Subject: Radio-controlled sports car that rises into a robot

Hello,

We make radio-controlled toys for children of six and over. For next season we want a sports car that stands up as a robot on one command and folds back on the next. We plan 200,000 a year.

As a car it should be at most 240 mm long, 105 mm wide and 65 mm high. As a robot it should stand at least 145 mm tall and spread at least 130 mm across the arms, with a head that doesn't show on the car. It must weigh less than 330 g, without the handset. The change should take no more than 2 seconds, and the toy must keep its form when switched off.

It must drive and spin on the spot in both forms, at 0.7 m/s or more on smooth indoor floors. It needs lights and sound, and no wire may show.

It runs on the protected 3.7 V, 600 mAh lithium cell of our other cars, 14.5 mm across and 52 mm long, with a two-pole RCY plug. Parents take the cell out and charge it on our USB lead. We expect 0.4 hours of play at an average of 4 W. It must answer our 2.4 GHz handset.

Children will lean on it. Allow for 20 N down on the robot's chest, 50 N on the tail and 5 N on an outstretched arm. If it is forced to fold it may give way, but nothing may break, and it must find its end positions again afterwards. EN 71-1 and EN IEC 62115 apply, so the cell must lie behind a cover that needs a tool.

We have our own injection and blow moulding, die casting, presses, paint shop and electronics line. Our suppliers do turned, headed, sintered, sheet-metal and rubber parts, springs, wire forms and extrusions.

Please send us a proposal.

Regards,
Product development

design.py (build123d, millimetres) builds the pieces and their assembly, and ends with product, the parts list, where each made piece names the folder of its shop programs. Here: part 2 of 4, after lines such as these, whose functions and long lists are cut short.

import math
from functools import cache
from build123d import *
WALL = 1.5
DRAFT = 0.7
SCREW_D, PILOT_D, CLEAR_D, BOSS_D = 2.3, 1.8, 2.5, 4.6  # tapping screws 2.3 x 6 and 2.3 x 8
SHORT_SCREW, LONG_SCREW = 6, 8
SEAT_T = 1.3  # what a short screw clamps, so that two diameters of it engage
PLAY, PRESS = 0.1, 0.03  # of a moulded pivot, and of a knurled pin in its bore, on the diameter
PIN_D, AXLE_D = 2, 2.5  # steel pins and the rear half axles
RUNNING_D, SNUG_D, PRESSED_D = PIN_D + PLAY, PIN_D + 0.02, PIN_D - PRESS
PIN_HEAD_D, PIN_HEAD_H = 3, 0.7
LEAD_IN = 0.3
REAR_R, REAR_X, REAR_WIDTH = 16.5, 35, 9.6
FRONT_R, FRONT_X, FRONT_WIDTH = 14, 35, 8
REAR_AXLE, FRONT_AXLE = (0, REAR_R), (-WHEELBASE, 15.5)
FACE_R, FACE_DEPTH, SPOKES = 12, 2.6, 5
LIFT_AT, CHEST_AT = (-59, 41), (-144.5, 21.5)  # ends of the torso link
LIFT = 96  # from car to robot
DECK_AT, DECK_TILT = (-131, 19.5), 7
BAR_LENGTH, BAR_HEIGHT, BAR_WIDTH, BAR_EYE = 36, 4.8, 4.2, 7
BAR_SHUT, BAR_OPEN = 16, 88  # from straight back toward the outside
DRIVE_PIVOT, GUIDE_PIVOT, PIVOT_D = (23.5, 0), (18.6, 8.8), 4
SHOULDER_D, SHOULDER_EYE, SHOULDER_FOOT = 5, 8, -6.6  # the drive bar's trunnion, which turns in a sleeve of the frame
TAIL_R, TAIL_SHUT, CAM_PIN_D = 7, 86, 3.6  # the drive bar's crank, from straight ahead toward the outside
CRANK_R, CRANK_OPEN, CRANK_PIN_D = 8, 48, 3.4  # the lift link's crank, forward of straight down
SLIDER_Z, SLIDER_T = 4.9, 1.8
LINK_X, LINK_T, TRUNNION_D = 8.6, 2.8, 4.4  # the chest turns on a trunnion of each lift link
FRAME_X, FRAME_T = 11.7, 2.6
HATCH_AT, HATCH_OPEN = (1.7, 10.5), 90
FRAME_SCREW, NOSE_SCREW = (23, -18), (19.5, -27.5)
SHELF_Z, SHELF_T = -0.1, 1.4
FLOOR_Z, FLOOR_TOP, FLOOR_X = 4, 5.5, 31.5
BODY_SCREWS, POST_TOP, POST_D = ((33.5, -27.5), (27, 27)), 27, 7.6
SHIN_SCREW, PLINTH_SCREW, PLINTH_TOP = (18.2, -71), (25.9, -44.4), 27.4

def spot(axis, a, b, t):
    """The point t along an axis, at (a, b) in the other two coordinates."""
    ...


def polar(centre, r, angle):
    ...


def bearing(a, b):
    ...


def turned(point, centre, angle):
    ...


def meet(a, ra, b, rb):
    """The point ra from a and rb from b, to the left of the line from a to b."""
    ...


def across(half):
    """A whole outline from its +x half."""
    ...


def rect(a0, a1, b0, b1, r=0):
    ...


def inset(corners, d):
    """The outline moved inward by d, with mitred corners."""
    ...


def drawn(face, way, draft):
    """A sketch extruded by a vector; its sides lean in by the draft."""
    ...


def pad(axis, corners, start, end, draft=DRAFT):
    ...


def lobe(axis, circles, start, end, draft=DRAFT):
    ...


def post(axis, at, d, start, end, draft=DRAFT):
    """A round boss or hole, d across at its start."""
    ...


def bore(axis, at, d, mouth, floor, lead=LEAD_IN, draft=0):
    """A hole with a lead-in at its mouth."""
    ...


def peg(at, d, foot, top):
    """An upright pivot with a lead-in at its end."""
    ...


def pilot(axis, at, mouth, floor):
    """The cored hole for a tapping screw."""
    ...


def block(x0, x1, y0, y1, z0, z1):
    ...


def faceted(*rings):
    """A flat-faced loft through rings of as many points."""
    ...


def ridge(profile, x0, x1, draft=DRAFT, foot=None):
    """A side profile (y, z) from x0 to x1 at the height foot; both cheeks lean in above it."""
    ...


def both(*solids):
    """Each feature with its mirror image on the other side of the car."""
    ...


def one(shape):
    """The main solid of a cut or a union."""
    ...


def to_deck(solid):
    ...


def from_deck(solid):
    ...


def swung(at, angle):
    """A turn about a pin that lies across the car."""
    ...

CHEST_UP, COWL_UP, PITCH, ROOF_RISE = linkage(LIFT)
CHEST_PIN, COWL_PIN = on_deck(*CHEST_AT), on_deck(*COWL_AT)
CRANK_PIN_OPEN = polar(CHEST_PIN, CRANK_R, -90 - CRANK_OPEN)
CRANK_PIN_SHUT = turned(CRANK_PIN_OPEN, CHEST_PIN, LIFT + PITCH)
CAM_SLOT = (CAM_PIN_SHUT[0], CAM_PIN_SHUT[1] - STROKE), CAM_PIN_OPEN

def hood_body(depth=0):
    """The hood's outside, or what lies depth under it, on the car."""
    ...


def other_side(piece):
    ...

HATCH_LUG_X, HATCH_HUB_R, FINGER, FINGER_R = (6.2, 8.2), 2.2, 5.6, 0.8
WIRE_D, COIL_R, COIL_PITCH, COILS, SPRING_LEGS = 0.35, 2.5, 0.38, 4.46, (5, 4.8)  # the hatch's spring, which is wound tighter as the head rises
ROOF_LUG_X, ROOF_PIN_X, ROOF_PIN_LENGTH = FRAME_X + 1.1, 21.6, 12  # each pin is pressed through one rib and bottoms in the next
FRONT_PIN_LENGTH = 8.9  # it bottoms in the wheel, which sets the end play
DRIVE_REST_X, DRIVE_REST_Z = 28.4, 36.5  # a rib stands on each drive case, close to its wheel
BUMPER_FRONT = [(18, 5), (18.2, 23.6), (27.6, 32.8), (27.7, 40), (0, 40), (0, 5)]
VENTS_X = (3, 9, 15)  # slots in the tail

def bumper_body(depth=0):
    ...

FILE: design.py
def make_bumper():
    x, y = BODY_SCREWS[1]
    with BuildPart() as bumper:
        add(bumper_body())
        add([bumper_body(WALL), pad("x", BUMPER_FRONT, -60, 60, 0)], mode=Mode.SUBTRACT)
        add([pad("z", across([(0, 31.3), (31, 31), (33.6, 27), (34.6, 10)]), 10, 15.2, 0), pad("z", across([(0, 30.8), (30.4, 30.2), (31, 10)]), 30.5, 36, 0)], mode=Mode.SUBTRACT)
        add(both(one(pad("y", rect(x - 3.4, x + 3.4, POST_TOP + 0.03, POST_TOP + WALL - 0.03), y - 3, 40, -0.55) & bumper_body(WALL / 2))))
        add(both(post("z", (x, y), CLEAR_D, 20, 30, 0), *[pad("y", rect(v - 1.8, v + 1.8, 17, 24, 0.8), 30, 40, 0) for v in VENTS_X]), mode=Mode.SUBTRACT)
    return bumper.part


# ================================================================ torso, as it stands
SPINE = [(60, -76), (75, -82), (84, -84.6), (96, -86.4), (112, -84.6)]  # (z, y) of the breastplate's centre line
CROWN = [(0, 0), (10, 2), (26, 8.6)]  # how far it falls back toward each side
PLATE = [(0, 65.6), (7.8, 68.2), (18.9, 73.4), (20.9, 82), (20.2, 86), (20.6, 93), (21.3, 98), (23, 101.6), (22.8, 107.4)]
PLATE_RIM = [(-66.6, 60), (-76.4, 112)]
THIGH = [(36.8, -65.5, 17.9, 24.2, 24.7, 3.4), (50.5, -70, 16.7, 21.6, 23.5, 5.4), (73, -73.8, 10.5, 15.6, 19.6, 5.6)]  # z, front, its inner and outer edge, the flank's edge and depth
ARMOUR = [  # half outlines (x, z) with how far each stands out
    ([(2.4, 103.6), (8.8, 98.2), (20.4, 103.2), (21.4, 106.4), (2.8, 106.6)], 1),  # breast
    ([(4.6, 103.6), (9.2, 99.8), (15.6, 102.4), (17.4, 105.8), (5, 105.8)], 1.4),  # its inner panel
    ([(0, 103.6), (1, 103.8), (1.7, 107), (0, 107)], 1),  # collar
    ([(9.9, 97.4), (7.2, 89.6), (11.3, 89.3), (20, 93.4), (20.8, 98.2), (22.2, 101.6), (20.6, 102.2)], 1.3),  # upper ribs
    ([(12.2, 88.4), (14.2, 82.2), (19.5, 86), (19.8, 92)], 0.7),  # lower ribs
    ([(3.4, 83.6), (7.8, 76.9), (11.7, 78.3), (9.8, 88.3), (6.6, 88.4)], 1.2),  # belly
    ([(0, 83.6), (2.7, 83.6), (6, 88.4), (5.4, 92.4), (7.7, 97.2), (0, 102.6)], 0.9),  # setting of the emblem
    ([(7.8, 69), (18.3, 73.8), (20.2, 81.8), (19.2, 84.4), (14.2, 81), (12.6, 77.6), (7.8, 75.6)], 1),  # belt
]
TORSO_SLOTS = [[(x, 86 + (x - 16) / 2), (x + 0.7, 86.3 + (x - 16) / 2), (x + 0.7, 89 + (x - 16) / 2), (x, 88.7 + (x - 16) / 2)] for x in (14.9, 16.4, 17.9)]
TORSO_SLOTS += [[(13.2, 75.4), (16.8, 77.2), (16.8, 78.1), (13.2, 76.3)], [(8.2, 79), (9.8, 79.6), (9.5, 81.4), (7.6, 81)]]
GEM = [(0, 86.9), (3.4, 89.2), (3.9, 92.6), (6, 96.9), (0, 101)]
BUCKLE = [(0, 67.9), (6, 70), (6.4, 75.7), (2, 82.8), (0, 82.8)]
BUCKLE_GROOVES = rect(-0.2, 0.2, 67.4, 70.3), [(2.7, 78.2), (4.8, 79.6), (4.6, 80), (2.7, 78.7)]
TORSO_SCREWS, TORSO_SEAT = ((14.6, 83), (14.6, 98)), -73.2
SPREADER_Y, SPREADER_TOP = (-76, -74.4), 110.4  # stands between the lift links and keeps their trunnions in the chest frame
LEDS, LED_SEAT = ((0, 94.6), (0, 75)), (-80.6, -76)
THIGH_PAD = [(13.5, 63), (16.2, 62.6), (18.6, 54.1), (17.2, 51.4), (16.2, 53)]
THIGH_PANELS = [[(18.4, 41), (21.8, 41), (20.8, 48.8), (17.9, 48.8)], [(13.9, 64.8), (16.3, 64.8), (15.7, 67.4), (13.3, 67.4)]]


def between(table, at):
    """A value read between the rows (a, value) of a table."""
    a, b = next(((p, q) for p, q in zip(table, table[1:]) if at <= q[0]), table[-2:])
    return a[1] + (b[1] - a[1]) * (at - a[0]) / (b[0] - a[0])


def breast(x, z):
    return between(SPINE, z) + between(CROWN, abs(x))


@cache
def breast_body(depth=0):
    """All that lies more than depth behind the breastplate's face."""
    line = [(-x, back) for x, back in CROWN[:0:-1]] + CROWN
    return faceted(*[[*[(x, y + back + depth, z) for x, back in line], (line[-1][0], -55, z), (line[0][0], -55, z)] for z, y in SPINE])


def plate_outline(depth=0):
    return pad("y", inset(across([*PLATE[:-1], (PLATE[-1][0], PLATE[-1][1] + 3 * depth)]), depth), -66, -95)


def behind_rim():
    return pad("x", [*PLATE_RIM, (-40, 112), (-40, 60)], -40, 40, 0)


def thigh_rings(depth=0):
    return [[(x0 - 4 * depth, y + depth, z), (x1 - depth * 0.7, y + depth, z), (x2 - depth, y + deep, z), (x2 - depth + 0.1, y + deep + depth + 0.2, z), (x0 - 4 * depth, y + deep + depth + 0.2, z)] for z, y, x0, x1, x2, deep in THIGH]


def thigh_room(depth=WALL):
    rings = thigh_rings(depth)
    return faceted([(x, y, z - 2) for x, y, z in rings[0]], *rings, [(x, y, z + 2) for x, y, z in rings[-1]])


def thigh_face(z):
    return between([row[:2] for row in THIGH], z)


def raised(outline, face, high, slope=0.6):
    """A panel with bevelled edges on a face y(x, z)."""
    top = [(x, face(x, z) - high, z) for x, z in inset(outline, slope)]
    return faceted([(x, max(face(*p) for p in outline) + 1, z) for x, z in outline], [(x, face(x, z) + 0.15, z) for x, z in outline], top)


def make_torso():
    with BuildPart() as torso:
        add(breast_body() & plate_outline())
        for half, high in ARMOUR:
            add([raised(across(half), breast, high, 0.3)] if half[0][0] == 0 else both(raised(half, breast, high)))
        add(both(*[one(pad("y", slot, -70, -95, 0).cut(breast_body(-0.2))) for slot in TORSO_SLOTS]), mode=Mode.SUBTRACT)
        add(behind_rim(), mode=Mode.SUBTRACT)
        add(both(faceted(*thigh_rings())))
        add(both(raised(THIGH_PAD, lambda x, z: thigh_face(z), 0.8, 0.5)))
        add(both(*[faceted(*[[(x, thigh_face(z) + d, z) for x, z in panel] for d in (0.25, -2)]) for panel in THIGH_PANELS]), mode=Mode.SUBTRACT)
        add([one(breast_body(WALL) & plate_outline(WALL))], mode=Mode.SUBTRACT)
        add(both(thigh_room()), mode=Mode.SUBTRACT)
        add(both(*[one(post("y", at, BOSS_D, TORSO_SEAT, -90, -DRAFT) & breast_body(WALL / 2)) for at in TORSO_SCREWS]))
        add(both(*[pilot("y", at, TORSO_SEAT, TORSO_SEAT - 5.2) for at in TORSO_SCREWS]), mode=Mode.SUBTRACT)
        top, half = PLATE[-1][1], LINK_X - 0.03
        add(one(faceted(*[[(x, y, z) for x, z in rect(grow - half, half - grow, top - 1.6 + grow, top - 0.1 + grow)] for y, grow in ((SPREADER_Y[1], 0.2), (-90, 0))]) & breast_body(WALL / 2)))
        add(pad("y", rect(-half, half, top, SPREADER_TOP, 0.6), *SPREADER_Y, 0))
        add([pad("y", inset(across(window), -0.1), -76, -95) for window in (GEM, BUCKLE)], mode=Mode.SUBTRACT)
    return torso.part


def make_emblem():
    """Both emblems as one lens, lit from behind."""
    with BuildPart() as lens:
        add(pad("y", across([(0, 67.8), (6.4, 70.2), (7.2, 75), (7.2, 77), (3.6, 83), (4.4, 89), (7, 97), (0, 102)]), -70, -95, 0) & breast_body(WALL + 0.04))
        add([one(pad("y", across(window), -76, -95) & breast_body(-1.1)) for window in (GEM, BUCKLE)])
        keel, shoulder = BUCKLE_GROOVES
        add([one(groove.cut(breast_body(-0.7))) for groove in (pad("y", keel, -76, -95, 0), *both(pad("y", shoulder, -76, -95, 0)))], mode=Mode.SUBTRACT)
        peak = (0, breast(0, LEDS[0][1]) - 2.6, LEDS[0][1])
        add(faceted([(x, breast(x, z) - 0.6, z) for x, z in inset(across(GEM), 0.2)], [(x * 0.03, peak[1], peak[2] + (z - peak[2]) * 0.03) for x, z in across(GEM)]))
        add(raised(across([(0, 70.4), (2.6, 72.4), (2.6, 78.4), (1.4, 82), (0, 82)]), breast, 1.9, 0.5))
        add(breast_body(WALL + 1.1), mode=Mode.SUBTRACT)
        add([one(post("y", at, 5.4, y, -92, -DRAFT) & breast_body(WALL + 0.6)) for at, y in zip(LEDS, LED_SEAT)])
        add([post("y", at, 3.16, y, y - 4.4) for at, y in zip(LEDS, LED_SEAT)], mode=Mode.SUBTRACT)
    return lens.part


# ================================================================ gears
MODULE, SECTOR_MODULE, SHIFT, BACKLASH = 0.5, 0.6, 0.3, 0.12
DRIVE_PINION, DRIVE_WHEEL = 12, 30  # three such stages
WORM_WHEEL, WORM_PINION, IDLER_WHEEL, IDLER_PINION, CLUTCH_WHEEL, LIFT_PINION, SECTOR = 24, 10, 32, 11, 35, 12, 37  # 12 teeth: both pinions are in phase on any flats of the shaft
SECTOR_TEETH, SECTOR_X, SECTOR_MESH = 12, (17.8, 21), -35
WORM_R, WORM_LENGTH, WORM_START = 3, 9.4, 2.2
HEX_AF, HEX_END, COLLAR_D, COLLAR_T, SHAFT_D = 4, 17.4, 6.2, 0.9, 4.8  # the shaft is round under the clutch
JOURNAL_D, JOURNAL_X = 7, 13.9
DOGS, DOG_H, DOG_R = 9, 1.1, (3.7, 5.8)  # V teeth with flanks of 29 degrees
JAWS, JAW_R, JAW_LENGTH = 3, (4.2, 5.8), 6.5  # the disc slides on these, between those of the cam
CAM_X, CAM_HUB_R, CAM_R, CAM_NOSE_R, CAM_LOBE_T = 5, 4, 5.8, 2.5, 2.6
LIMIT_X, LIMIT_TIP_R, LIMIT_REST, LIMIT_PRESS = (7.8, 11.6), 0.6, 5, 0.6  # the switches for robot and car: how far from the shaft's axis their tips rest, and how far they are pushed in
GEAR_T, PINION_T = 2.5, 3.1


def apart(a, b, module=MODULE):
    return module * (a + b) / 2


# the drive of the wheel on +x, (y, z); the other is the same unit turned about z
DRIVE_MOTOR = (-12.3, 14.3)
DRIVE_SECOND = polar(REAR_AXLE, apart(DRIVE_PINION, DRIVE_WHEEL), 105)
DRIVE_FIRST = meet(DRIVE_MOTOR, apart(DRIVE_PINION, DRIVE_WHEEL), DRIVE_SECOND, apart(DRIVE_PINION, DRIVE_WHEEL))
DRIVE_X, DRIVE_PLATE, DRIVE_LID, CASE_T = 18.6, 20, 30, 1.3
DRIVE_PLANES = (21, 23.8, 26.6)
DRIVE_SCREWS, DRIVE_FEET, DRIVE_FOOT_Z = ((8.3, 25.5), (-20.6, 16)), ((13.8, 6.2), (13.8, -27)), 16
DRIVE_PIN_X, DRIVE_PIN_LENGTH, AXLE_X, AXLE_LENGTH = 19.1, 12, 21, 20

# the lift's train, (y, z)
SHAFT_AT = polar(LIFT_AT, apart(LIFT_PINION, SECTOR, SECTOR_MODULE), SECTOR_MESH)
LIFT_MOTOR, WORM_X = (-20, 32.3), -7
WORM_WHEEL_AT = (-28.6, LIFT_MOTOR[1] - WORM_R - MODULE * WORM_WHEEL / 2)
IDLER_AT = meet(SHAFT_AT, apart(IDLER_PINION, CLUTCH_WHEEL), WORM_WHEEL_AT, apart(WORM_PINION, IDLER_WHEEL))
LIFT_CASE_X = (-15.3, -1.7)
IDLER_X, IDLER_LENGTH, CLUTCH_X, CLUTCH_T, DISC_T = -13.6, 7.8, -10, 3.6, 1.5
SPRING_X = CLUTCH_X + CLUTCH_T + DOG_H + DISC_T
LIFT_SCREWS, LIFT_FEET = ((-58.2, 25.4), (-38.2, 16.9), (9.2, 38.5)), ((4.2, -30, 24.1), (9, -56.7, 28.5))
LIFT_PIN_X, LIFT_PIN_LENGTH = -16.3, 16
STOP_Y, STOP_Z = (-52.3, -49.7), (39.7, 44.7)  # the lug on each link that stops the lift at the top
MOTOR_D, MOTOR_FLATS, MOTOR_LENGTH = 20, 15, 25  # size 130 motor


def tip_radius(count, module=MODULE, shift=-SHIFT):
    return module * (count / 2 + min(1 + shift, 1.15))


def gear(count, shift, module=MODULE, only=None):
    """Involute teeth of 20 degrees, the first on +x; only: as many, for a sector."""
    pitch, alpha = module * count / 2, math.radians(20)
    base, root, tip = pitch * math.cos(alpha), pitch - (1.25 - shift) * module, tip_radius(count, module, shift)
    thick = module * (math.pi / 2 + 2 * shift * math.tan(alpha)) - BACKLASH / 2
    involute = lambda a: math.tan(a) - a
    half = lambda r: math.degrees(thick / 2 / pitch + involute(alpha) - involute(math.acos(min(base / r, 1))))
    low, edges, step = max(base, root), [], 360 / count
    for k in range(only or count):
        at = lambda r, side: Vector(*polar((0, 0), r, k * step + side * half(r)))
        edges += [Edge.make_line(at(root, -1), at(low, -1))] if low > root + 0.02 else []
        edges += [Edge.make_three_point_arc(at(low if low > root + 0.02 else root, -1), at((low + tip) / 2, -1), at(tip, -1)), Edge.make_line(at(tip, -1), at(tip, 1))]
        edges += [Edge.make_three_point_arc(at(tip, 1), at((low + tip) / 2, 1), at(low if low > root + 0.02 else root, 1))]
        edges += [Edge.make_line(at(low, 1), at(root, 1))] if low > root + 0.02 else []
        edges += [Edge.make_line(at(root, 1), Vector(*polar((0, 0), root, (k + 1) * step - half(root))))]
    edges += [Edge.make_line(edges[-1] @ 1, (0, 0, 0)), Edge.make_line((0, 0, 0), edges[0] @ 0)] if only else []
    return Face(Wire(edges))


def meshed(at, count, other_at, other_count, other_turn):
    """The turn at which a gear's teeth fall into the gaps of another."""
    line = bearing(other_at, at)
    return line + 180 + 180 / count + (line - other_turn) * other_count / count


def compound_gear(wheel, pinion, length, wheel_shift=-SHIFT):
    with BuildPart() as part:
        extrude(gear(wheel, wheel_shift), GEAR_T, dir=(0, 0, 1))
        extrude(gear(pinion, SHIFT), length, dir=(0, 0, 1))
        with BuildSketch():
            Circle(tip_radius(wheel) - 2.4)
            Circle(2.4, mode=Mode.SUBTRACT)
        extrude(amount=GEAR_T - 1.5, mode=Mode.SUBTRACT)
        add(bore("z", (0, 0), RUNNING_D, 0, length, 0.2), mode=Mode.SUBTRACT)
    return part.part


def make_drive_gear():
    return compound_gear(DRIVE_WHEEL, DRIVE_PINION, GEAR_T + PINION_T)


def make_idler_gear():
    return compound_gear(IDLER_WHEEL, IDLER_PINION, IDLER_LENGTH)


def make_worm_wheel():
    # its teeth are straight, and the worm's backlash takes up the lead angle
    return compound_gear(WORM_WHEEL, WORM_PINION, WORM_X + GEAR_T / 2 - IDLER_X, 0)


def pressed_gear(count, shift, length, hole):
    with BuildPart() as part:
        extrude(gear(count, shift), length, dir=(0, 0, 1))
        if count > 20:
            with BuildSketch():
                Circle(tip_radius(count) - 2.4)
                Circle(2.6, mode=Mode.SUBTRACT)
            extrude(amount=length - 1.5, mode=Mode.SUBTRACT)
        add(bore("z", (0, 0), hole, 0, length), mode=Mode.SUBTRACT)
    return part.part


def make_motor_pinion():
    return pressed_gear(DRIVE_PINION, SHIFT, PINION_T, PRESSED_D)


def make_axle_gear():
    return pressed_gear(DRIVE_WHEEL, -SHIFT, PINION_T, AXLE_D - PRESS)


def make_worm():
    """One right-hand start; its lead angle of 4.8 degrees holds the robot up without power."""
    lead, tip, root, flank = math.pi * MODULE, WORM_R + MODULE, WORM_R - 1.25 * MODULE, math.tan(math.radians(20))
    half = lambda r: lead / 4 + BACKLASH * 0.7 + (r - WORM_R) * flank
    with BuildPart() as worm:
        Cylinder(tip, WORM_LENGTH, align=(Align.CENTER, Align.CENTER, Align.MIN))
        gap = Face(Wire.make_polygon([(r, 0, side * half(r)) for r, side in ((root, -1), (tip + 0.1, -1), (tip + 0.1, 1), (root, 1))]))
        turn = Solid.sweep(gap, Wire([Edge.make_helix(lead, lead, WORM_R)]), is_frenet=True)
        for k in range(-1, math.ceil(WORM_LENGTH / lead) + 1):
            add(turn.moved(Location((0, 0, (k + 0.1) * lead), 30)), mode=Mode.SUBTRACT)
        add(bore("z", (0, 0), PRESSED_D, 0, WORM_LENGTH), mode=Mode.SUBTRACT)
    return worm.part


def dogs(middle, way, first):
    """A ring of V teeth about the plane z = middle. Their flanks meet on the axis, and their crests are all but sharp."""
    half, slope = 180 / DOGS, DOG_H / 2 / DOG_R[1]

    def section(u):
        wide, ridge_, valley, foot = u * math.tan(math.radians(half)), slope * u, -slope * u / math.cos(math.radians(half)), -DOG_H / 2 - 0.4
        crest = ridge_ + (valley - ridge_) / 20
        return [(u, v, middle + way * z) for v, z in ((-wide, foot), (-wide, valley), (-wide / 20, crest), (wide / 20, crest), (wide, valley), (wide, foot))]

    ring = post("z", (0, 0), 2 * DOG_R[1], middle - 2, middle + 2, 0).cut(post("z", (0, 0), 2 * DOG_R[0], middle - 2, middle + 2, 0))
    tooth = one(faceted(section(DOG_R[0] - 0.5), section(DOG_R[1] + 0.2)) & ring)
    return [tooth.rotate(Axis.Z, first + 2 * half * k) for k in range(DOGS)]


def jaws(root, end, first):
    """Fingers round the clutch spring, which carry the torque at a radius of 5."""
    half = 90 / JAWS - 0.6
    arcs = [Edge.make_three_point_arc(*[(*polar((0, 0), r, side * half), root) for side in sides]) for r, sides in zip(JAW_R, ((-1, 0, 1), (1, 0, -1)))]
    finger = drawn(Face(Wire([arcs[0], Edge.make_line(arcs[0] @ 1, arcs[1] @ 0), arcs[1], Edge.make_line(arcs[1] @ 1, arcs[0] @ 0)])), Vector(0, 0, end - root), 0.55)
    return [finger.rotate(Axis.Z, first + 360 * k / JAWS) for k in range(JAWS)]


def make_clutch_gear():
    with BuildPart() as part:
        extrude(gear(CLUTCH_WHEEL, -SHIFT), CLUTCH_T, dir=(0, 0, 1))
        with BuildSketch():
            Circle(tip_radius(CLUTCH_WHEEL) - 2.4)
            Circle(3.9, mode=Mode.SUBTRACT)
        extrude(amount=CLUTCH_T - 1.7, mode=Mode.SUBTRACT)
        add(dogs(CLUTCH_T + DOG_H / 2, 1, 0))
        add(bore("z", (0, 0), SHAFT_D + PLAY, 0, CLUTCH_T), mode=Mode.SUBTRACT)
    return part.part


# The lobes reach their switches just before the stops. Angles are those of the shaft, whose +x lies SHAFT_TURN above straight back on the robot.
SECTOR_TURN = SECTOR_MESH + 180 / SECTOR - (SECTOR_TEETH - 1) * 360 / SECTOR
SHAFT_TURN = meshed(SHAFT_AT, LIFT_PINION, LIFT_AT, SECTOR, SECTOR_TURN)
CAM_LEAD = bearing((0, 0), meet((0, 0), LIMIT_REST + LIMIT_PRESS + LIMIT_TIP_R, (CAM_R - CAM_NOSE_R, 0), CAM_NOSE_R + LIMIT_TIP_R))
CAM_LOBES = (-SHAFT_TURN - CAM_LEAD, LIFT * SECTOR / LIFT_PINION - SHAFT_TURN + CAM_LEAD)
CAM_OVER = 12  # how far each lobe goes on past its crest
JAW_TURN = CAM_LOBES[1] - CAM_OVER + 180 / JAWS  # the farther lobe lies between two jaws, where the mould can reach it


def make_clutch_disc():
    with BuildPart() as disc:
        add([post("z", (0, 0), 2 * DOG_R[1] + 0.2, DOG_H, DOG_H + DISC_T, 0), *dogs(DOG_H / 2, -1, 180 / DOGS)])
        add(jaws(DOG_H + DISC_T, DOG_H + DISC_T + JAW_LENGTH, JAW_TURN + 180 / JAWS))
        add(bore("z", (0, 0), SHAFT_D + 2 * PLAY, DOG_H, DOG_H + DISC_T, 0.2), mode=Mode.SUBTRACT)
    return disc.part


def cam_lobe(k, start, end):
    """Lobe k: an arc that rises to its switch, cut off behind the crest."""
    turn, back = CAM_LOBES[k], (-1, 1)[k]
    behind = pad("z", [(0, 0), polar((0, 0), 12, turn + back * CAM_OVER), polar((0, 0), 12, turn + back * 90)], start - 1, end + 1, 0)
    return one(post("z", polar((0, 0), CAM_R - CAM_NOSE_R, turn), 2 * CAM_NOSE_R, start, end, 0).cut(behind))


def make_limit_cam():
    """Keyed to the shaft: the clutch disc turns it by its jaws, the spring bears on its face, and its lobes work the limit switches."""
    length = RING_X - CAM_X
    with BuildPart() as cam:
        add([post("z", (0, 0), 2 * CAM_HUB_R, 0, length, 0), *jaws(0, -JAW_LENGTH, JAW_TURN)])
        with BuildSketch():
            Circle(JAW_R[1] + 0.05)
            with PolarLocations(0, JAWS, JAW_TURN + 180 / JAWS):
                Polygon((0, 0), *[polar((0, 0), 8, side * (90 / JAWS - 1)) for side in (-1, 1)], align=None, mode=Mode.SUBTRACT)
        extrude(amount=CASE_T)
        add([cam_lobe(0, CASE_T, LIMIT_X[0] + CAM_LOBE_T / 2 - CAM_X), cam_lobe(1, length - CAM_LOBE_T, length)])
        with BuildSketch():
            RegularPolygon((HEX_AF + PLAY) / 2, 6, major_radius=False)
        extrude(amount=length, mode=Mode.SUBTRACT)
        add(post("z", (0, 0), SHAFT_D + 0.4, 0, 0.7, 45), mode=Mode.SUBTRACT)
    return cam.part


def make_lift_pinion():
    teeth, end = SECTOR_X[0] - 0.1 - JOURNAL_X, SECTOR_X[1] + 0.3 - JOURNAL_X
    with BuildPart() as pinion:
        Cylinder(JOURNAL_D / 2, teeth, align=(Align.CENTER, Align.CENTER, Align.MIN))
        chamfer(pinion.edges().sort_by(Axis.Z)[0], LEAD_IN)
        extrude(gear(LIFT_PINION, SHIFT, SECTOR_MODULE).moved(Location((0, 0, teeth))), end - teeth, dir=(0, 0, 1))
        with BuildSketch():
            RegularPolygon(HEX_AF / 2 - 0.03, 6, major_radius=False)
        extrude(amount=HEX_END - JOURNAL_X, mode=Mode.SUBTRACT)
        Cylinder(1.3, 2 * end, mode=Mode.SUBTRACT)
    return pinion.part


def shaft_profile():
    """(r, z) over the hexagons' corners, with the collar and the round seat of the clutch."""
    r, end = HEX_AF / 2 / math.cos(math.pi / 6), 0.5
    collar = [(r, CLUTCH_X - COLLAR_T), (COLLAR_D / 2, CLUTCH_X - COLLAR_T), (COLLAR_D / 2, CLUTCH_X), (SHAFT_D / 2, CLUTCH_X), (SHAFT_D / 2, ROUND_END), (r, ROUND_END)]
    return [(0, -HEX_END), (1.8, -HEX_END), (r, end - HEX_END), *collar, (r, HEX_END - end), (1.8, HEX_END), (0, HEX_END)]


RING_X, RING_T, RING_D, GROOVE_D = 12.9, 0.6, 7, 3.2  # DIN 6799 retaining ring, which takes the clutch spring's thrust
GROOVE, ROUND_END = (RING_X - 0.1, RING_X + RING_T), CAM_X - 1


def make_lift_shaft():
    with BuildPart() as shaft:
        with BuildSketch():
            RegularPolygon(HEX_AF / 2, 6, major_radius=False)
        extrude(amount=HEX_END, both=True)
        with BuildSketch(Plane.XZ):
            Polygon((0, -HEX_END), (1.8, -HEX_END), (2.4, 0.6 - HEX_END), (2.4, HEX_END - 0.6), (1.8, HEX_END), (0, HEX_END), align=None)
        revolve(axis=Axis.Z, mode=Mode.INTERSECT)
        add([post("z", (0, 0), COLLAR_D, CLUTCH_X - COLLAR_T, CLUTCH_X, 0), post("z", (0, 0), SHAFT_D, CLUTCH_X, ROUND_END, 0)])
        with BuildSketch(Plane.XY.offset(GROOVE[0])):
            Circle(HEX_AF)
            Circle(GROOVE_D / 2, mode=Mode.SUBTRACT)
        extrude(amount=GROOVE[1] - GROOVE[0], mode=Mode.SUBTRACT)
    return shaft.part


CLUTCH_SPRING = dict(wire=0.8, outer=7.6, active_coils=5, free_length=14.6, fitted_length=round(CAM_X - SPRING_X, 2))  # 15 N, and 18 as the dogs jump


def make_clutch_spring():
    with BuildPart() as spring:
        with BuildSketch():
            Circle(CLUTCH_SPRING["outer"] / 2)
            Circle(CLUTCH_SPRING["outer"] / 2 - CLUTCH_SPRING["wire"], mode=Mode.SUBTRACT)
        extrude(amount=CLUTCH_SPRING["fitted_length"])
    return spring.part


# ================================================================ gear cases
BOARD_Z, BOARD_T = 25.6, 1.2


def motor_section(axis, at, t, grow=0):
    """The 130 motor's can, lying on a flat."""
    r, h = MOTOR_D / 2 + grow, MOTOR_FLATS / 2 + grow
    w = math.sqrt(r * r - h * h)
    p = lambda a, b: spot(axis, at[0] + a, at[1] + b, t)
    return Face(Wire([Edge.make_three_point_arc(p(w, -h), p(r, 0), p(w, h)), Edge.make_line(p(w, h), p(-w, h)), Edge.make_three_point_arc(p(-w, h), p(-r, 0), p(-w, -h)), Edge.make_line(p(-w, -h), p(w, -h))]))


def drive_outline(grow=0):
    r = tip_radius(DRIVE_WHEEL) + 0.5 + grow
    rear, front = [(*at, BOSS_D / 2 - CASE_T + grow + 0.2) for at in DRIVE_SCREWS]
    return [(*REAR_AXLE, r), rear, (*DRIVE_SECOND, r), (*DRIVE_FIRST, r), front, (*DRIVE_MOTOR, 5 + grow)]


def make_drive_case():
    y, z = DRIVE_MOTOR
    with BuildPart() as case:
        add(lobe("x", drive_outline(CASE_T), DRIVE_X, DRIVE_LID, 0.55))
        add(drawn(motor_section("x", DRIVE_MOTOR, DRIVE_PLATE - 0.1, CASE_T), Vector(-13.6, 0, 0), 0.55))
        add(pad("x", rect(y - 0.6, y + 0.6, z + 8, BOARD_Z), DRIVE_X + 0.3, DRIVE_X - 10, 0.55))  # rest for the board
        add(pad("x", rect(DRIVE_SECOND[0] - 3, DRIVE_SECOND[0] + 3, DRIVE_REST_Z - 2, DRIVE_REST_Z), DRIVE_REST_X - 0.6, DRIVE_LID, 0))  # the rear body stands on this pad
        add(pad("x", rect(DRIVE_SECOND[0] - 3, DRIVE_SECOND[0] + 3, DRIVE_REST_Z - 2, DRIVE_REST_Z), DRIVE_REST_X - 0.6, DRIVE_X + 0.2, -0.55))
        add(lobe("x", drive_outline(), DRIVE_PLATE, DRIVE_LID + 1, -0.55), mode=Mode.SUBTRACT)
        add(drawn(motor_section("x", DRIVE_MOTOR, DRIVE_X, 0.03), Vector(-14, 0, 0), -0.55), mode=Mode.SUBTRACT)
        add([post("x", at, BOSS_D, DRIVE_LID, DRIVE_X + 0.5, -0.55) for at in DRIVE_SCREWS])
        add([post("x", at, d, DRIVE_X + 0.5, plane - 0.2) for at, plane, d in zip((DRIVE_FIRST, DRIVE_SECOND, REAR_AXLE), DRIVE_PLANES, (4.4, 4.4, 4.9))])
        add([post("x", at, 4.4, DRIVE_X + 0.5, DRIVE_PIN_X - 1) for at in (DRIVE_FIRST, DRIVE_SECOND)])
        feet = [rect(v - 3, v + 3.6 * (v < 0) + 3 * (v > 0) + 0.6 * (v < 0), DRIVE_FOOT_Z - 0.05, DRIVE_FOOT_Z + WALL + 0.05) for x, v in DRIVE_FEET]
        add([pad("x", foot, DRIVE_X + 0.3, DRIVE_FEET[0][0] - 3.2, 0.55) for foot in feet])
        add([pilot("x", at, DRIVE_LID, DRIVE_LID - 7.5) for at in DRIVE_SCREWS], mode=Mode.SUBTRACT)
        add([bore("x", at, SNUG_D, plane - 0.2, DRIVE_PIN_X - 0.05, 0.2) for at, plane in zip((DRIVE_FIRST, DRIVE_SECOND), DRIVE_PLANES)], mode=Mode.SUBTRACT)
        add([bore("x", REAR_AXLE, AXLE_D + PLAY, DRIVE_PLANES[2] - 0.2, AXLE_X - 0.4, 0.2), post("x", DRIVE_MOTOR, 7.6, DRIVE_X - 1, DRIVE_PLATE + 0.5, 0)], mode=Mode.SUBTRACT)
        add([post("z", at, CLEAR_D, 15, 19, 0) for at in DRIVE_FEET], mode=Mode.SUBTRACT)
    return case.part


def make_drive_lid():
    top = DRIVE_LID + CASE_T
    with BuildPart() as lid:
        add(lobe("x", drive_outline(CASE_T - 0.1), DRIVE_LID, top, 0))
        add(post("x", DRIVE_FIRST, 4.4, DRIVE_LID, DRIVE_PLANES[0] + GEAR_T + PINION_T + 0.2))
        add([post("x", DRIVE_SECOND, 4.4, DRIVE_LID, DRIVE_LID - 0.4, 0), post("x", REAR_AXLE, 4.9, DRIVE_LID, DRIVE_LID - 0.15, 0)])
        add([post("x", at, 4.4, top, top + 0.9) for at in (DRIVE_FIRST, DRIVE_SECOND)] + [post("x", REAR_AXLE, 5.6, top, REAR_X - 0.4)])
        ends = (DRIVE_PLANES[0] + GEAR_T + PINION_T + 0.2, DRIVE_LID - 0.4)
        add([bore("x", at, SNUG_D, end, DRIVE_PIN_X + DRIVE_PIN_LENGTH + 0.05) for at, end in zip((DRIVE_FIRST, DRIVE_SECOND), ends)], mode=Mode.SUBTRACT)
        add([bore("x", REAR_AXLE, AXLE_D + PLAY, DRIVE_LID - 0.15, REAR_X), *[post("x", at, CLEAR_D, DRIVE_LID - 1, top + 1, 0) for at in DRIVE_SCREWS]], mode=Mode.SUBTRACT)
    return lid.part

def lift_chamber(end, depth=0):
    """One half of the lift's case from its seam to x = end, or the room depth inside it."""
    way, grow = math.copysign(1, end - WORM_X), 0.45 + CASE_T - depth
    seam, end = WORM_X - way * (depth > 0) * 0.5, end - way * depth
    y, z = LIFT_MOTOR
    shaft, idler, wheel = [(*at, tip_radius(count, shift=shift) + grow) for at, count, shift in ((SHAFT_AT, CLUTCH_WHEEL, -SHIFT), (IDLER_AT, IDLER_WHEEL, -SHIFT), (WORM_WHEEL_AT, WORM_WHEEL, 0))]
    rooms = [lobe("x", [shaft, idler], seam, end, 0.55), lobe("x", [(*IDLER_AT, idler[2] - 0.3), wheel], seam, end - way * 0.01, 0.55)]
    rooms += [pad("x", rect(-33, y - 1.4 * (depth > 0) - 0.5 * (depth == 0), z - 6 + depth, z + WORM_R + MODULE + grow + 0.1), seam, end - way * 0.02, 0.55)]
    return rooms


def motor_cradle(way, depth=0):
    y, z = LIFT_MOTOR
    grow = CASE_T + 0.08 - depth
    r, h = MOTOR_D / 2 + grow, MOTOR_FLATS / 2 + grow
    can = Solid.make_cylinder(r, MOTOR_LENGTH + 6, Plane((WORM_X, y - 3, z), z_dir=(0, 1, 0)))
    return one(pad("x", rect(y - grow - 0.02, y + MOTOR_LENGTH + grow + 0.02, z - h - 0.04, z + h + 0.04), WORM_X - way * (depth > 0) * 0.5, WORM_X + way * 13, 0.55) & can)


def lift_case(end):
    """What both halves share."""
    way = math.copysign(1, end - WORM_X)
    y, z = LIFT_MOTOR
    with BuildPart() as half:
        add([*lift_chamber(end), motor_cradle(way)])
        deep = 7.4 if way < 0 else 2.6
        add([lobe("x", [(*at, BOSS_D / 2 + 0.2), (*polar(at, 3.4, angle), 2.2)], WORM_X, WORM_X + way * deep) for at, angle in zip(LIFT_SCREWS, (32, 48, 190))])
        add([*lift_chamber(end, CASE_T), motor_cradle(way, CASE_T)], mode=Mode.SUBTRACT)
        add([post("y", (WORM_X, z), 6.2, y + 1, y - 3, 0), post("y", (WORM_X, z), 10.2, y + MOTOR_LENGTH - 1, y + MOTOR_LENGTH + 3, 0),
             block(WORM_X - 2.8, WORM_X + 2.8, y + MOTOR_LENGTH - 1, y + MOTOR_LENGTH + 3, z - 7, z - 3)], mode=Mode.SUBTRACT)
    return half.part


def make_lift_case():
    end = LIFT_CASE_X[0]
    with BuildPart() as case:
        add(lift_case(end))
        add([post("x", at, 4.4, end + 0.5, LIFT_PIN_X - 1) for at in (IDLER_AT, WORM_WHEEL_AT)] + [post("x", SHAFT_AT, JOURNAL_D + 2.8, end + 0.5, -HEX_END - 0.1)])
        add([post("x", at, 4, end + 0.5, IDLER_X - 0.2, 0) for at in (IDLER_AT, WORM_WHEEL_AT)])
        add([bore("x", at, SNUG_D, IDLER_X - 0.2, LIFT_PIN_X - 0.05) for at in (IDLER_AT, WORM_WHEEL_AT)], mode=Mode.SUBTRACT)
        add([bore("x", SHAFT_AT, JOURNAL_D + PLAY, -HEX_END - 0.1, end + 2), *[pilot("x", at, WORM_X, WORM_X - 6.2) for at in LIFT_SCREWS]], mode=Mode.SUBTRACT)
    return case.part


def clutch_tube(depth=0):
    inner = LIFT_CASE_X[1] - CASE_T - 0.2 * (depth > 0) + 0.5 * (depth == 0)
    return post("x", SHAFT_AT, 2 * (DOG_R[1] + 0.6 + CASE_T - depth), inner, JOURNAL_X + 1 - depth, 0.55)


def cam_window():
    """The back of the tube is open for the limit switches."""
    y, z = SHAFT_AT
    return pad("x", rect(y + JOURNAL_D / 2 + 1.45, y + 10, z - 9, z + 9), CAM_X + 0.2, HEX_END + 1, -0.55)


def make_lift_lid():
    end = LIFT_CASE_X[1]
    seats = (IDLER_X + IDLER_LENGTH + 0.2, WORM_X + GEAR_T / 2 + 0.2)
    with BuildPart() as lid:
        add(lift_case(end))
        add([clutch_tube(), post("x", SHAFT_AT, JOURNAL_D + 2.8, JOURNAL_X, HEX_END + 0.1)])
        add([post("x", at, 4.4, end - 0.5, LIFT_PIN_X + LIFT_PIN_LENGTH + 1) for at in (IDLER_AT, WORM_WHEEL_AT)])
        add([post("x", at, 4.2, end - 0.5, seat) for at, seat in zip((IDLER_AT, WORM_WHEEL_AT), seats)])
        (x0, y0, z0), (x1, y1, z1) = LIFT_FEET
        add([pad("x", rect(y0 - 3.2, y0 + 3.2, z0 - 0.05, z0 + WALL + 0.05), end - 0.5, x0 + 3.2, 0.55), pad("x", rect(y1 - 3, y1 + 5.4, z1 - 0.1, z1 + WALL + 0.1), end - 0.5, x1 + 3.2, 0.55)])
        add(block(WORM_X, end, y1 - 3, y1 + 0.2, z1 - 0.1, z1 + WALL + 0.1))  # root of the front foot
        add([clutch_tube(CASE_T), cam_window(), bore("x", SHAFT_AT, JOURNAL_D + PLAY, HEX_END + 0.1, JOURNAL_X - 1)], mode=Mode.SUBTRACT)
        add([bore("x", at, SNUG_D, seat, LIFT_PIN_X + LIFT_PIN_LENGTH + 0.05) for at, seat in zip((IDLER_AT, WORM_WHEEL_AT), seats)], mode=Mode.SUBTRACT)
        add([post("x", at, CLEAR_D, WORM_X - 1, WORM_X + 3, 0) for at in LIFT_SCREWS] + [post("z", (x, y), CLEAR_D, z - 1, z + 2, 0) for x, y, z in LIFT_FEET], mode=Mode.SUBTRACT)
    return lid.part


# ================================================================ lift links, as they stand
LINK_EDGE = [(-55.6, 38), (-55, 43.5, 2), (-60, 51, 6), (-64, 70, 10), (-68.6, 80, 10), (-69.4, 103, 8), (-73.2, 111.5, 6), (-70, 120), (-74, 124), (-77.4, 121.4),
             (-78.6, 110.6, 6), (-74.4, 101, 8), (-74.2, 80, 8), (-71.4, 72.6, 8), (-67.9, 50.6), (-63.9, 38.4)]
LINK_BENDS = [(20, SECTOR_X[0], SECTOR_X[1]), (44, SECTOR_X[0], SECTOR_X[1]), (52, 16, 19), (69, 11.7, 14.7), (78, LINK_X, LINK_X + LINK_T), (140, LINK_X, LINK_X + LINK_T)]  # z, inner and outer face
CHEST_REST = [(1.2, -2), (1.6, 0.85), (4, 0.85), (5.4, -2)]  # on the deck of the car: the pad that the frame's bridge lies on
LEAD_CLIP = (-61.8, 53)  # the lamps' lead is pushed between two pegs
CRANK_UP = polar(CHEST_UP, CRANK_R, -90 - CRANK_OPEN + DECK_TILT + PITCH)


def on_axis(x, at, turn=0, way=1):
    """Places a piece whose own z is its axis on a line across the car."""
    return Plane((x, *at), x_dir=(0, *polar((0, 0), 1, turn)), z_dir=(way, 0, 0)).location


def make_lift_link_left():
    strip = [(x0, z) for z, x0, x1 in LINK_BENDS] + [(x1, z) for z, x0, x1 in LINK_BENDS[::-1]]
    with BuildPart() as link:
        add([pad("x", LINK_EDGE, 0, 30, 0), lobe("x", [(*CHEST_UP, 3.4), (*CRANK_UP, 3), (-73.4, 117, 2.2)], 0, 30, 0), lobe("x", [(*LIFT_AT, 4.4), *[(STOP_Y[1] - 0.6, z, 1.1) for z in STOP_Z]], 0, 30, 0)])
        add(from_deck(pad("x", CHEST_REST, 0, 30, 0)).moved(swung(LIFT_AT, -LIFT)))
        add(pad("y", strip, -90, -40, 0), mode=Mode.INTERSECT)
        extrude(gear(SECTOR, -SHIFT, SECTOR_MODULE, SECTOR_TEETH).moved(on_axis(SECTOR_X[0], LIFT_AT, SECTOR_TURN)), SECTOR_X[1] - SECTOR_X[0], dir=(1, 0, 0))
        add([post("x", LIFT_AT, 5, SECTOR_X[1], CHEEK_X[0] - 0.25), pad("x", rect(*STOP_Y, *STOP_Z, 0.4), SECTOR_X[1] - 1, FENCE_X[1] - 0.2, 0)])
        pins = ((CHEST_UP, TRUNNION_D, FRAME_X + FRAME_T - 0.15), (CRANK_UP, CRANK_PIN_D + 1, FORK_X[0] - 0.3), (CRANK_UP, CRANK_PIN_D, FORK_X[1] - 0.4))
        add([step for at, d, end in pins for step in (post("x", at, d, LINK_X + LINK_T, end - LEAD_IN, 0), post("x", at, d, end - LEAD_IN, end, 40))])
        add([pad("x", rect(LEAD_CLIP[0] + side * 0.95 - 0.55, LEAD_CLIP[0] + side * 0.95 + 0.55, LEAD_CLIP[1] - 1.2, LEAD_CLIP[1] + 1.2, 0.3), 17, 21.4, 0.55) for side in (1, -1)])
        add([pad("x", rect(TORSO_SEAT - 0.03, TORSO_SEAT + SEAT_T + 0.03, z - 3, z + 3), LINK_X + 1, x + 2.6, 0.55) for x, z in TORSO_SCREWS])
        add([bore("x", LIFT_AT, RUNNING_D, CHEEK_X[0] - 0.25, 10), post("x", CHEST_UP, 1.6, LINK_X, LINK_X + LINK_T + 1), *[post("y", at, CLEAR_D, TORSO_SEAT - 1, TORSO_SEAT + 3, 0) for at in TORSO_SCREWS]], mode=Mode.SUBTRACT)
    return link.part


def make_lift_link_right():
    return other_side(make_lift_link_left())


# ================================================================ chest frame, slider and bars, on the deck
FRAME_FRONT, FRAME_REAR, BRIDGE_Y, BRIDGE_Z = (-25.4, -24), 4.2, (1.5, 4.05), (0.9, 3.9)
FORK_X, FORK_PRONG, FORK_FOOT, FORK_CROTCH = (14.6, 18.6), 2.7, -6, 1
SLIDER_WING = [(18.7, -15.4), (20.4, -14), (25.4, -14), (28.6, -17.2, 2), (34.4, -17.2, 3), (34.4, -10, 3), (28.4, -2.4), (28.4, 9, 2), (21, 11.4), (0, 11.4)]
SLIDER_RIB, SLIDER_RIB_X = [(-21, 6), (-20.8, 6.8), (-14, 9.6), (-3, 9.6), (9, 6.8), (9.2, 6)], (15.4, 17.4)  # carries the fork's moment back along the plate
SLIDER_BAR, NOSE_R, NOSE_TOP = 4.6, 0.8, 7.9
CRANK_NOTCH = [(-22.4, -3), (-21.6, 0.8, 1), (-17.8, 0.8, 1), (-13.3, -3)], [(-13.1, -3), (-8.3, 1.3, 1), (-4.4, 1.3, 1), (-3.4, -3)]  # where the crank pin comes up at each end of its swing
ARM_STOP = [(27.2, -6.4), (29.3, -6.4), (29.3, -1.93), (27.2, -2)]  # the open drive bar lies against it
SHELF_RIBS, RIB_DEPTH = (-0.6, 2.9), 4.4  # from each shoulder to the wall


def frame_wall():
    (y, z), (v, w) = HATCH_AT, COWL_PIN
    low = SHELF_Z - SHELF_T
    return [(FRAME_FRONT[0], low), (FRAME_FRONT[0] + 0.12, 7), (-15, 9.8), (y - 3, z + 2.2), (v, w + 2.2), (v + 1.6, w + 1.6), (v + 2.3, w), (v + 1.6, w - 1.7), (v, w - 2.4), (FRAME_REAR - 0.15, w - 2.8), (FRAME_REAR, low)]


def make_chest_frame():
    low, outer = SHELF_Z - SHELF_T, FRAME_X + FRAME_T
    shelf = [(outer - 1, FRAME_FRONT[0]), (NOSE_SCREW[0] - 3.2, NOSE_SCREW[1] - 3.2, 2), (NOSE_SCREW[0] + 3.2, NOSE_SCREW[1] - 3.2, 2), (27.2, -21, 3), (29.4, -8, 2), (29.4, -1.4), (27.6, 3, 2),
             (22, 12.4, 2), (outer + 0.3, 12.4, 2), (outer + 0.3, FRAME_REAR - 0.4), (outer - 1, FRAME_REAR - 0.4)]
    with BuildPart() as frame:
        add(both(ridge(frame_wall(), FRAME_X - 0.1, outer, 0.55), pad("z", shelf, low, SHELF_Z, 0)))
        add([pad("z", rect(-FRAME_X - 1, FRAME_X + 1, *FRAME_FRONT), low, 7), one(pad("z", rect(-4.4, 4.4, FRAME_FRONT[0] + 0.15, FRAME_FRONT[1] - 0.15), 6, 14) & to_deck(hood_body(WALL + 0.12)))])
        add(pad("z", rect(-FRAME_X - 1, FRAME_X + 1, *BRIDGE_Y), *BRIDGE_Z, 0.55))
        add(both(peg(GUIDE_PIVOT, PIVOT_D, SHELF_Z, BAR_HEIGHT - 0.1), pad("z", ARM_STOP, SHELF_Z, BAR_HEIGHT / 2, 0), post("z", DRIVE_PIVOT, SHOULDER_D + 2.7, low, SHOULDER_FOOT + PLAY / 2)))
        add(both(*[post("z", at, d, SHELF_Z, -PLAY / 2, 0) for at, d in ((DRIVE_PIVOT, SHOULDER_EYE - 0.4), (GUIDE_PIVOT, BAR_EYE - 0.6))]))
        add(both(pad("z", rect(FRAME_X + 1, FRAME_SCREW[0] + 1.5, FRAME_FRONT[0] + 0.2, FRAME_FRONT[1] - 0.02), low + 0.5, 5.4, 0.55)))  # ties the hood's screws to the walls
        deep = low - RIB_DEPTH
        add(both(*[pad("z", rect(FRAME_X + 0.1, DRIVE_PIVOT[0] - 1, y - 0.7, y + 0.7), low, deep, 0.55) for y in SHELF_RIBS]))
        add(both(ridge([(SHELF_RIBS[0], low), (SHELF_RIBS[0], deep + 0.2), (SHELF_RIBS[1] + 0.4, deep + 0.2), (GUIDE_PIVOT[1] - 0.6, low)], GUIDE_PIVOT[0] - 0.6, GUIDE_PIVOT[0] + 0.6, -0.55)))
        reach = CRANK_PIN_D / 2 + FORK_PRONG + 0.45
        travel = rect(outer - 0.02, FORK_X[1] + 0.4, FRAME_FRONT[1], CRANK_PIN_SHUT[0] + reach)
        add(both(pad("z", travel, low - 1, 0, 0), *[pad("x", notch, FRAME_X - 1, outer + 0.1, 0) for notch in CRANK_NOTCH], *[post("z", at, CLEAR_D, -3, 1, 0) for at in (FRAME_SCREW, NOSE_SCREW)]), mode=Mode.SUBTRACT)
        add(both(bore("z", DRIVE_PIVOT, SHOULDER_D + PLAY, -PLAY / 2, -9), post("x", CHEST_PIN, TRUNNION_D + PLAY, FRAME_X - 1, outer + 0.1, 0)), mode=Mode.SUBTRACT)
        # both pins go in from the left, where their knurls hold
        add([hole for at in (HATCH_AT, COWL_PIN) for hole in (bore("x", at, PRESSED_D, outer, FRAME_X - 1), post("x", at, SNUG_D, 1 - FRAME_X, -outer - 1, 0))], mode=Mode.SUBTRACT)
    return frame.part


def make_slider():
    """Drawn where it stands on the robot. The lift links' cranks move its forks, its slots swing the arms and its noses raise the head."""
    inner, fork = FRAME_X + FRAME_T + 0.15, CRANK_PIN_OPEN[0]
    jaw = (CRANK_PIN_D + PLAY) / 2
    reach = jaw + FORK_PRONG
    lean = math.radians(HATCH_OPEN / 2)
    nose = HATCH_AT[0] - (HATCH_AT[1] - NOSE_TOP + NOSE_R) * math.tan(lean) + (FINGER_R + NOSE_R) / math.cos(lean) - NOSE_R
    with BuildPart() as slider:
        add(pad("z", across([(0, SLIDER_BAR), (inner, SLIDER_BAR), (inner, fork - reach - 0.1), (SLIDER_WING[0][0], fork - reach - 0.1), *SLIDER_WING]), SLIDER_Z, SLIDER_Z + SLIDER_T, 0))
        add(both(pad("z", rect(*FORK_X, fork - reach, fork + reach), SLIDER_Z, FORK_FOOT, 0.55), ridge(SLIDER_RIB, *SLIDER_RIB_X),
                 ridge([(fork + reach - 1, SLIDER_Z), (fork + reach - 1, 0.4), (fork + reach, 0.4), (fork + reach + 5.4, SLIDER_Z)], SLIDER_RIB_X[0] + 0.1, SLIDER_RIB_X[1] - 0.1, -DRAFT)))
        slot = [(fork - jaw - 0.04, FORK_FOOT), (fork - jaw + 0.03, FORK_CROTCH, 1.2), (fork + jaw - 0.03, FORK_CROTCH, 1.2), (fork + jaw + 0.04, FORK_FOOT)]
        add(both(pad("x", slot, FORK_X[0] - 1, FORK_X[1] + 1, 0)), mode=Mode.SUBTRACT)
        add(both(pad("x", [(nose, SLIDER_Z), (nose, NOSE_TOP, NOSE_R), (nose + 2, NOSE_TOP), (nose + 3.2, SLIDER_Z + SLIDER_T), (SLIDER_BAR + 1, SLIDER_Z + SLIDER_T), (SLIDER_BAR + 1, SLIDER_Z)], HATCH_LUG_X[0], HATCH_LUG_X[1] + 0.2, 0)))
        ends = [polar(a, 0.3, bearing(b, a)) for a, b in (CAM_SLOT, CAM_SLOT[::-1])]
        add(both(lobe("z", [(*end, (CAM_PIN_D + PLAY) / 2) for end in ends], 4, 8, 0)), mode=Mode.SUBTRACT)
    return slider.part


def bar(width, height, eye):
    """Along +x from its pivot, with an eye at each end."""
    with BuildPart() as part:
        with BuildSketch():
            with Locations((BAR_LENGTH / 2, 0)):
                Rectangle(BAR_LENGTH, width)
        extrude(amount=height)
        add([post("z", (x, 0), d, 0, BAR_HEIGHT, 0) for x, d in ((0, eye), (BAR_LENGTH, BAR_EYE))])
        add(bore("z", (BAR_LENGTH, 0), PIVOT_D + PLAY, 0, BAR_HEIGHT, 0.2), mode=Mode.SUBTRACT)
    return part.part


def drive_bar(side):
    """side: where its crank lies."""
    pin = polar((0, 0), TAIL_R, side * (180 - BAR_SHUT - TAIL_SHUT))
    with BuildPart() as part:
        add(bar(BAR_WIDTH, BAR_HEIGHT, SHOULDER_EYE))
        add([lobe("z", [(0, 0, SHOULDER_EYE / 2 - 0.2), (*pin, CAM_PIN_D / 2 + 0.6)], BAR_HEIGHT / 2 + 0.2, BAR_HEIGHT, 0), peg(pin, CAM_PIN_D, BAR_HEIGHT, SLIDER_Z + SLIDER_T - 0.05)])
        add(peg((0, 0), SHOULDER_D, 0, SHOULDER_FOOT))
        add([pilot("z", (0, 0), SHOULDER_FOOT, SHOULDER_FOOT + SHORT_SCREW + 0.6), post("z", (0, 0), 3.4, BAR_HEIGHT, 1.8)], mode=Mode.SUBTRACT)
        add(pad("z", rect(9, BAR_LENGTH - 5, -0.6, 0.6, 0.5), BAR_HEIGHT, BAR_HEIGHT - 1.2), mode=Mode.SUBTRACT)  # the groove along its top
    return part.part


def make_drive_bar_left():
    return drive_bar(-1)


def make_drive_bar_right():
    return drive_bar(1)


def make_guide_bar():
    # lower than the drive bar and behind it, it keeps the door parallel
    with BuildPart() as part:
        add(bar(3.2, 3, BAR_EYE))
        add(bore("z", (0, 0), PIVOT_D + PLAY, 0, BAR_HEIGHT, 0.2), mode=Mode.SUBTRACT)
    return part.part


def make_hatch_spring():
    """Wound about z; the first leg lies on the hatch's peg, the second under the hood."""
    with BuildPart() as spring:
        with BuildLine() as wire:
            coil = Helix(COIL_PITCH, COIL_PITCH * COILS, COIL_R)
            Line(coil @ 0 - (coil % 0) * SPRING_LEGS[0], coil @ 0)
            Line(coil @ 1, coil @ 1 + (coil % 1) * SPRING_LEGS[1])
        with BuildSketch(Plane(coil @ 0 - (coil % 0) * SPRING_LEGS[0], z_dir=coil % 0)):
            Circle(WIRE_D / 2)
        sweep(path=wire.wire())
    return spring.part


# ================================================================ pins and axles
FRAME_PIN_LENGTH, KNEE_PIN_LENGTH, KNEE_PIN_X = 28.4, 15, 29.4


def pin_profile(length, head=True, d=PIN_D):
    """(r, z) from the tip up; the head bears at z = 0."""
    r, big = d / 2, PIN_HEAD_D / 2
    top = [(r, 0), (big, 0), (big, PIN_HEAD_H - 0.2), (big - 0.2, PIN_HEAD_H), (0, PIN_HEAD_H)] if head else [(r, -LEAD_IN), (r - 0.2, 0), (0, 0)]
    return [(0, -length), (r - 0.2, -length), (r, LEAD_IN - length), *top]


def pin(length, head=True, d=PIN_D):
    with BuildPart() as part:
        with BuildSketch(Plane.XZ):
            Polygon(*pin_profile(length, head, d)[::-1], align=None)
        revolve(axis=Axis.Z)
    return part.part


def make_roof_pin():
    return pin(ROOF_PIN_LENGTH, False)


def make_front_axle():
    return pin(FRONT_PIN_LENGTH)


def make_knee_pin():
    return pin(KNEE_PIN_LENGTH)


def make_frame_pin():
    return pin(FRAME_PIN_LENGTH)


def make_caster_pin():
    return pin(FORK_WIDTH)


def make_half_axle():
    return pin(AXLE_LENGTH, False, AXLE_D)


# ================================================================ wheels, about z from their inner side
RIM_R, RIM_DRAFT, TREAD_RIBS = 13.6, 0.15, 30
TYRE_GRIP = 0.35  # the tyre is stretched over its rim


def wheel(rim, width, hub_depth, axle=PIN_D):
    web = width - FACE_DEPTH
    with BuildPart() as part:
        with BuildSketch(Plane.XZ):
            Polygon((0, 0), (axle / 2 + 1.5, 0), (axle / 2 + 1.6, web - 1.4), (rim[0][0] - 1.5, web - 1.4), (rim[0][0] - 1.4, 0), *rim[1:], (FACE_R + 0.3, width), (FACE_R, width - 0.3), (FACE_R, web), (0, web), align=None)
        revolve(axis=Axis.Z)
        add(bore("z", (0, 0), axle - PRESS, 0, hub_depth), mode=Mode.SUBTRACT)
    return part.part


def make_rear_wheel():
    return wheel([(RIM_R, 0), (RIM_R + 0.78, 0), (RIM_R + 0.8, 0.5), (RIM_R + 0.78, 1), (RIM_R, 1), (RIM_R - RIM_DRAFT, REAR_WIDTH)], REAR_WIDTH, REAR_WIDTH - FACE_DEPTH, AXLE_D)


def tread(r, z0, z1, deep):
    """Cross grooves in both shoulders of a tread."""
    middle = (z0 + z1) / 2
    groove = [(r - deep, -0.4), (r + 1, -0.8), (r + 1, 0.8), (r - deep, 0.4)]
    return [pad("z", groove, a, b, 0).rotate(Axis.Z, k * 360 / TREAD_RIBS) for k in range(TREAD_RIBS) for a, b in ((z0 - 1, middle - 1.1), (middle + 1.1, z1 + 1))]


def make_front_wheel():
    r, w = FRONT_R, FRONT_WIDTH
    with BuildPart() as part:
        add(wheel([(r - 0.3, 0), (r - 0.5, 0), (r - 0.1, 0.5), (r, w / 2), (r - 0.1, w - 0.5), (r - 0.6, w)], w, w - FACE_DEPTH - 1))
        add(tread(r, 0, w, 0.45), mode=Mode.SUBTRACT)
    return part.part


def make_tyre():
    with BuildPart() as tyre:
        with BuildSketch(Plane.XZ) as section:
            Polygon((RIM_R - TYRE_GRIP, 1), (REAR_R, 1), (REAR_R, REAR_WIDTH), (RIM_R - TYRE_GRIP - RIM_DRAFT, REAR_WIDTH), align=None)
            fillet(section.vertices().group_by(Axis.X)[-1], 0.9)
        revolve(axis=Axis.Z)
        add(tread(REAR_R, 1, REAR_WIDTH, 0.5), mode=Mode.SUBTRACT)
    return tyre.part


def make_wheel_face():
    """Five spokes of three prongs each."""
    ring = FACE_R - 2
    with BuildPart() as face:
        with BuildSketch(Plane.XZ):
            Polygon((ring, 0), (FACE_R - 0.3, 0), (FACE_R - 0.05, 0.4), (FACE_R - 0.05, FACE_DEPTH - 0.2), (FACE_R - 0.4, FACE_DEPTH + 0.2), (ring + 0.5, FACE_DEPTH + 0.2), (ring, FACE_DEPTH - 0.4), align=None)
        revolve(axis=Axis.Z)
        with BuildSketch(Plane.XY.offset(FACE_DEPTH - 1.6)):
            with PolarLocations(0, SPOKES):
                Polygon((1, -1), (4, -1.7), (ring + 0.3, -4), (ring + 1.2, 0), (ring + 0.3, 4), (4, 1.7), (1, 1), align=None)
                for side in (1, -1):
                    Polygon(*[(6, side * 0.55), (ring - 0.3, side * 0.7), (ring - 0.6, side * 2.4), (6, side * 1.2)][::side], align=None, mode=Mode.SUBTRACT)
        extrude(amount=1.4)
        with BuildSketch(Plane.XZ):
            Polygon((0, 0.6), (2.9, 0.6), (2.9, FACE_DEPTH), (1.6, FACE_DEPTH + 0.1), (1.2, FACE_DEPTH + 0.6), (0, FACE_DEPTH + 0.6), align=None)
        revolve(axis=Axis.Z)
    return face.part


# ================================================================ leg cover
COVER_DRAFT = 0.6
BELLY = [(-72.6, FLOOR_TOP), (-72.3, 17.4), (-71, 17.8), (-70.6, 19.6), (-63.8, 23.8), (-63, 27.7), (-57.6, 39.6), (-52.4, 44.9), (-41, 44.9), (-39.5, 43), (-39, FLOOR_TOP)]
BELLY_X = 17.25
SHIN = [(-77.6, FLOOR_TOP), (-77.2, 18.6), (-76.2, 19.6), (-70.6, 22), (-69.9, 24.2), (-69.1, 24.5), (-68.8, 26.6), (-68.1, 26.9)]
SHIN_X = (11.8, 24.6)
FOOT = [(-88.4, FLOOR_TOP), (-88.3, 7.4), (-85.4, 9), (-83.6, 13.8), (-80, 15.4), (-74, 16), (-73.8, FLOOR_TOP)]
FOOT_X = (14.2, 22.4)
INSTEP, INSTEP_X = [(-86.4, 8), (-84.2, 14.2), (-80.4, 16.1), (-77, 16.6), (-77, 8)], (15.6, 21)
KNEE_CAP, KNEE_CAP_X = [(-69.8, 23), (-69.5, 27), (-68.4, 27.7), (-67.2, 27.7), (-67.2, 23)], (12.6, 18.8)
PLINTH = [(-65.8, FLOOR_TOP), (-65.5, PLINTH_TOP + WALL), (-39.5, PLINTH_TOP + WALL), (-39.2, FLOOR_TOP)]
CHEEK = [(-65.85, FLOOR_TOP), (-65.3, 45.4), (-63.6, 48.4), (-60.4, 49.4), (-56, 47.6), (-50, 38), (-48.6, FLOOR_TOP)]
CHEEK_X = (25.1, 30.3)
TOWER_X = (15.7, 19)
KNEE_EAR, KNEE_EAR_X = [(-61.7, 30), (-61.55, 42), (-60.4, 43.6), (-58, 43.8), (-53, 43.8), (-56, 38)], (14.5, 16.5)  # carries the knee pin's inner end
COVER_REAR = -41.6
BULKHEAD = [(0, 51.6), (4, 51), (8, 49.6), (10.6, 50.4), (11.6, 44.4), (19.3, 44.4), (19.7, 48), (24, 47.4), (31, 40), (31, 20)]
CHEEK_TOP = [(24, 50), (31, 41.7)]  # sloped to lie under the side window
FENCE_X, FENCE_FRONT = (21.85, 23.2), -53.2  # the wall between the lift's teeth and the lamps' lead; its top is the upper stop
LEAD_X, LEAD_Z = 24.1, 36.4  # the channel that the lead is laid in from above


def shin_profile():
    """Its top is the stop that the thigh lies on when the robot is a car."""
    (y0, z0), (y1, z1) = [turned((y - 0.05, z), LIFT_AT, LIFT) for z, y, *rest in THIGH[:2]]
    lies = lambda y: z0 + (z1 - z0) * (y - y0) / (y1 - y0)
    return [*SHIN, (y1, lies(y1)), (-58, lies(-58)), (-54, lies(-58)), (-53.5, FLOOR_TOP)]
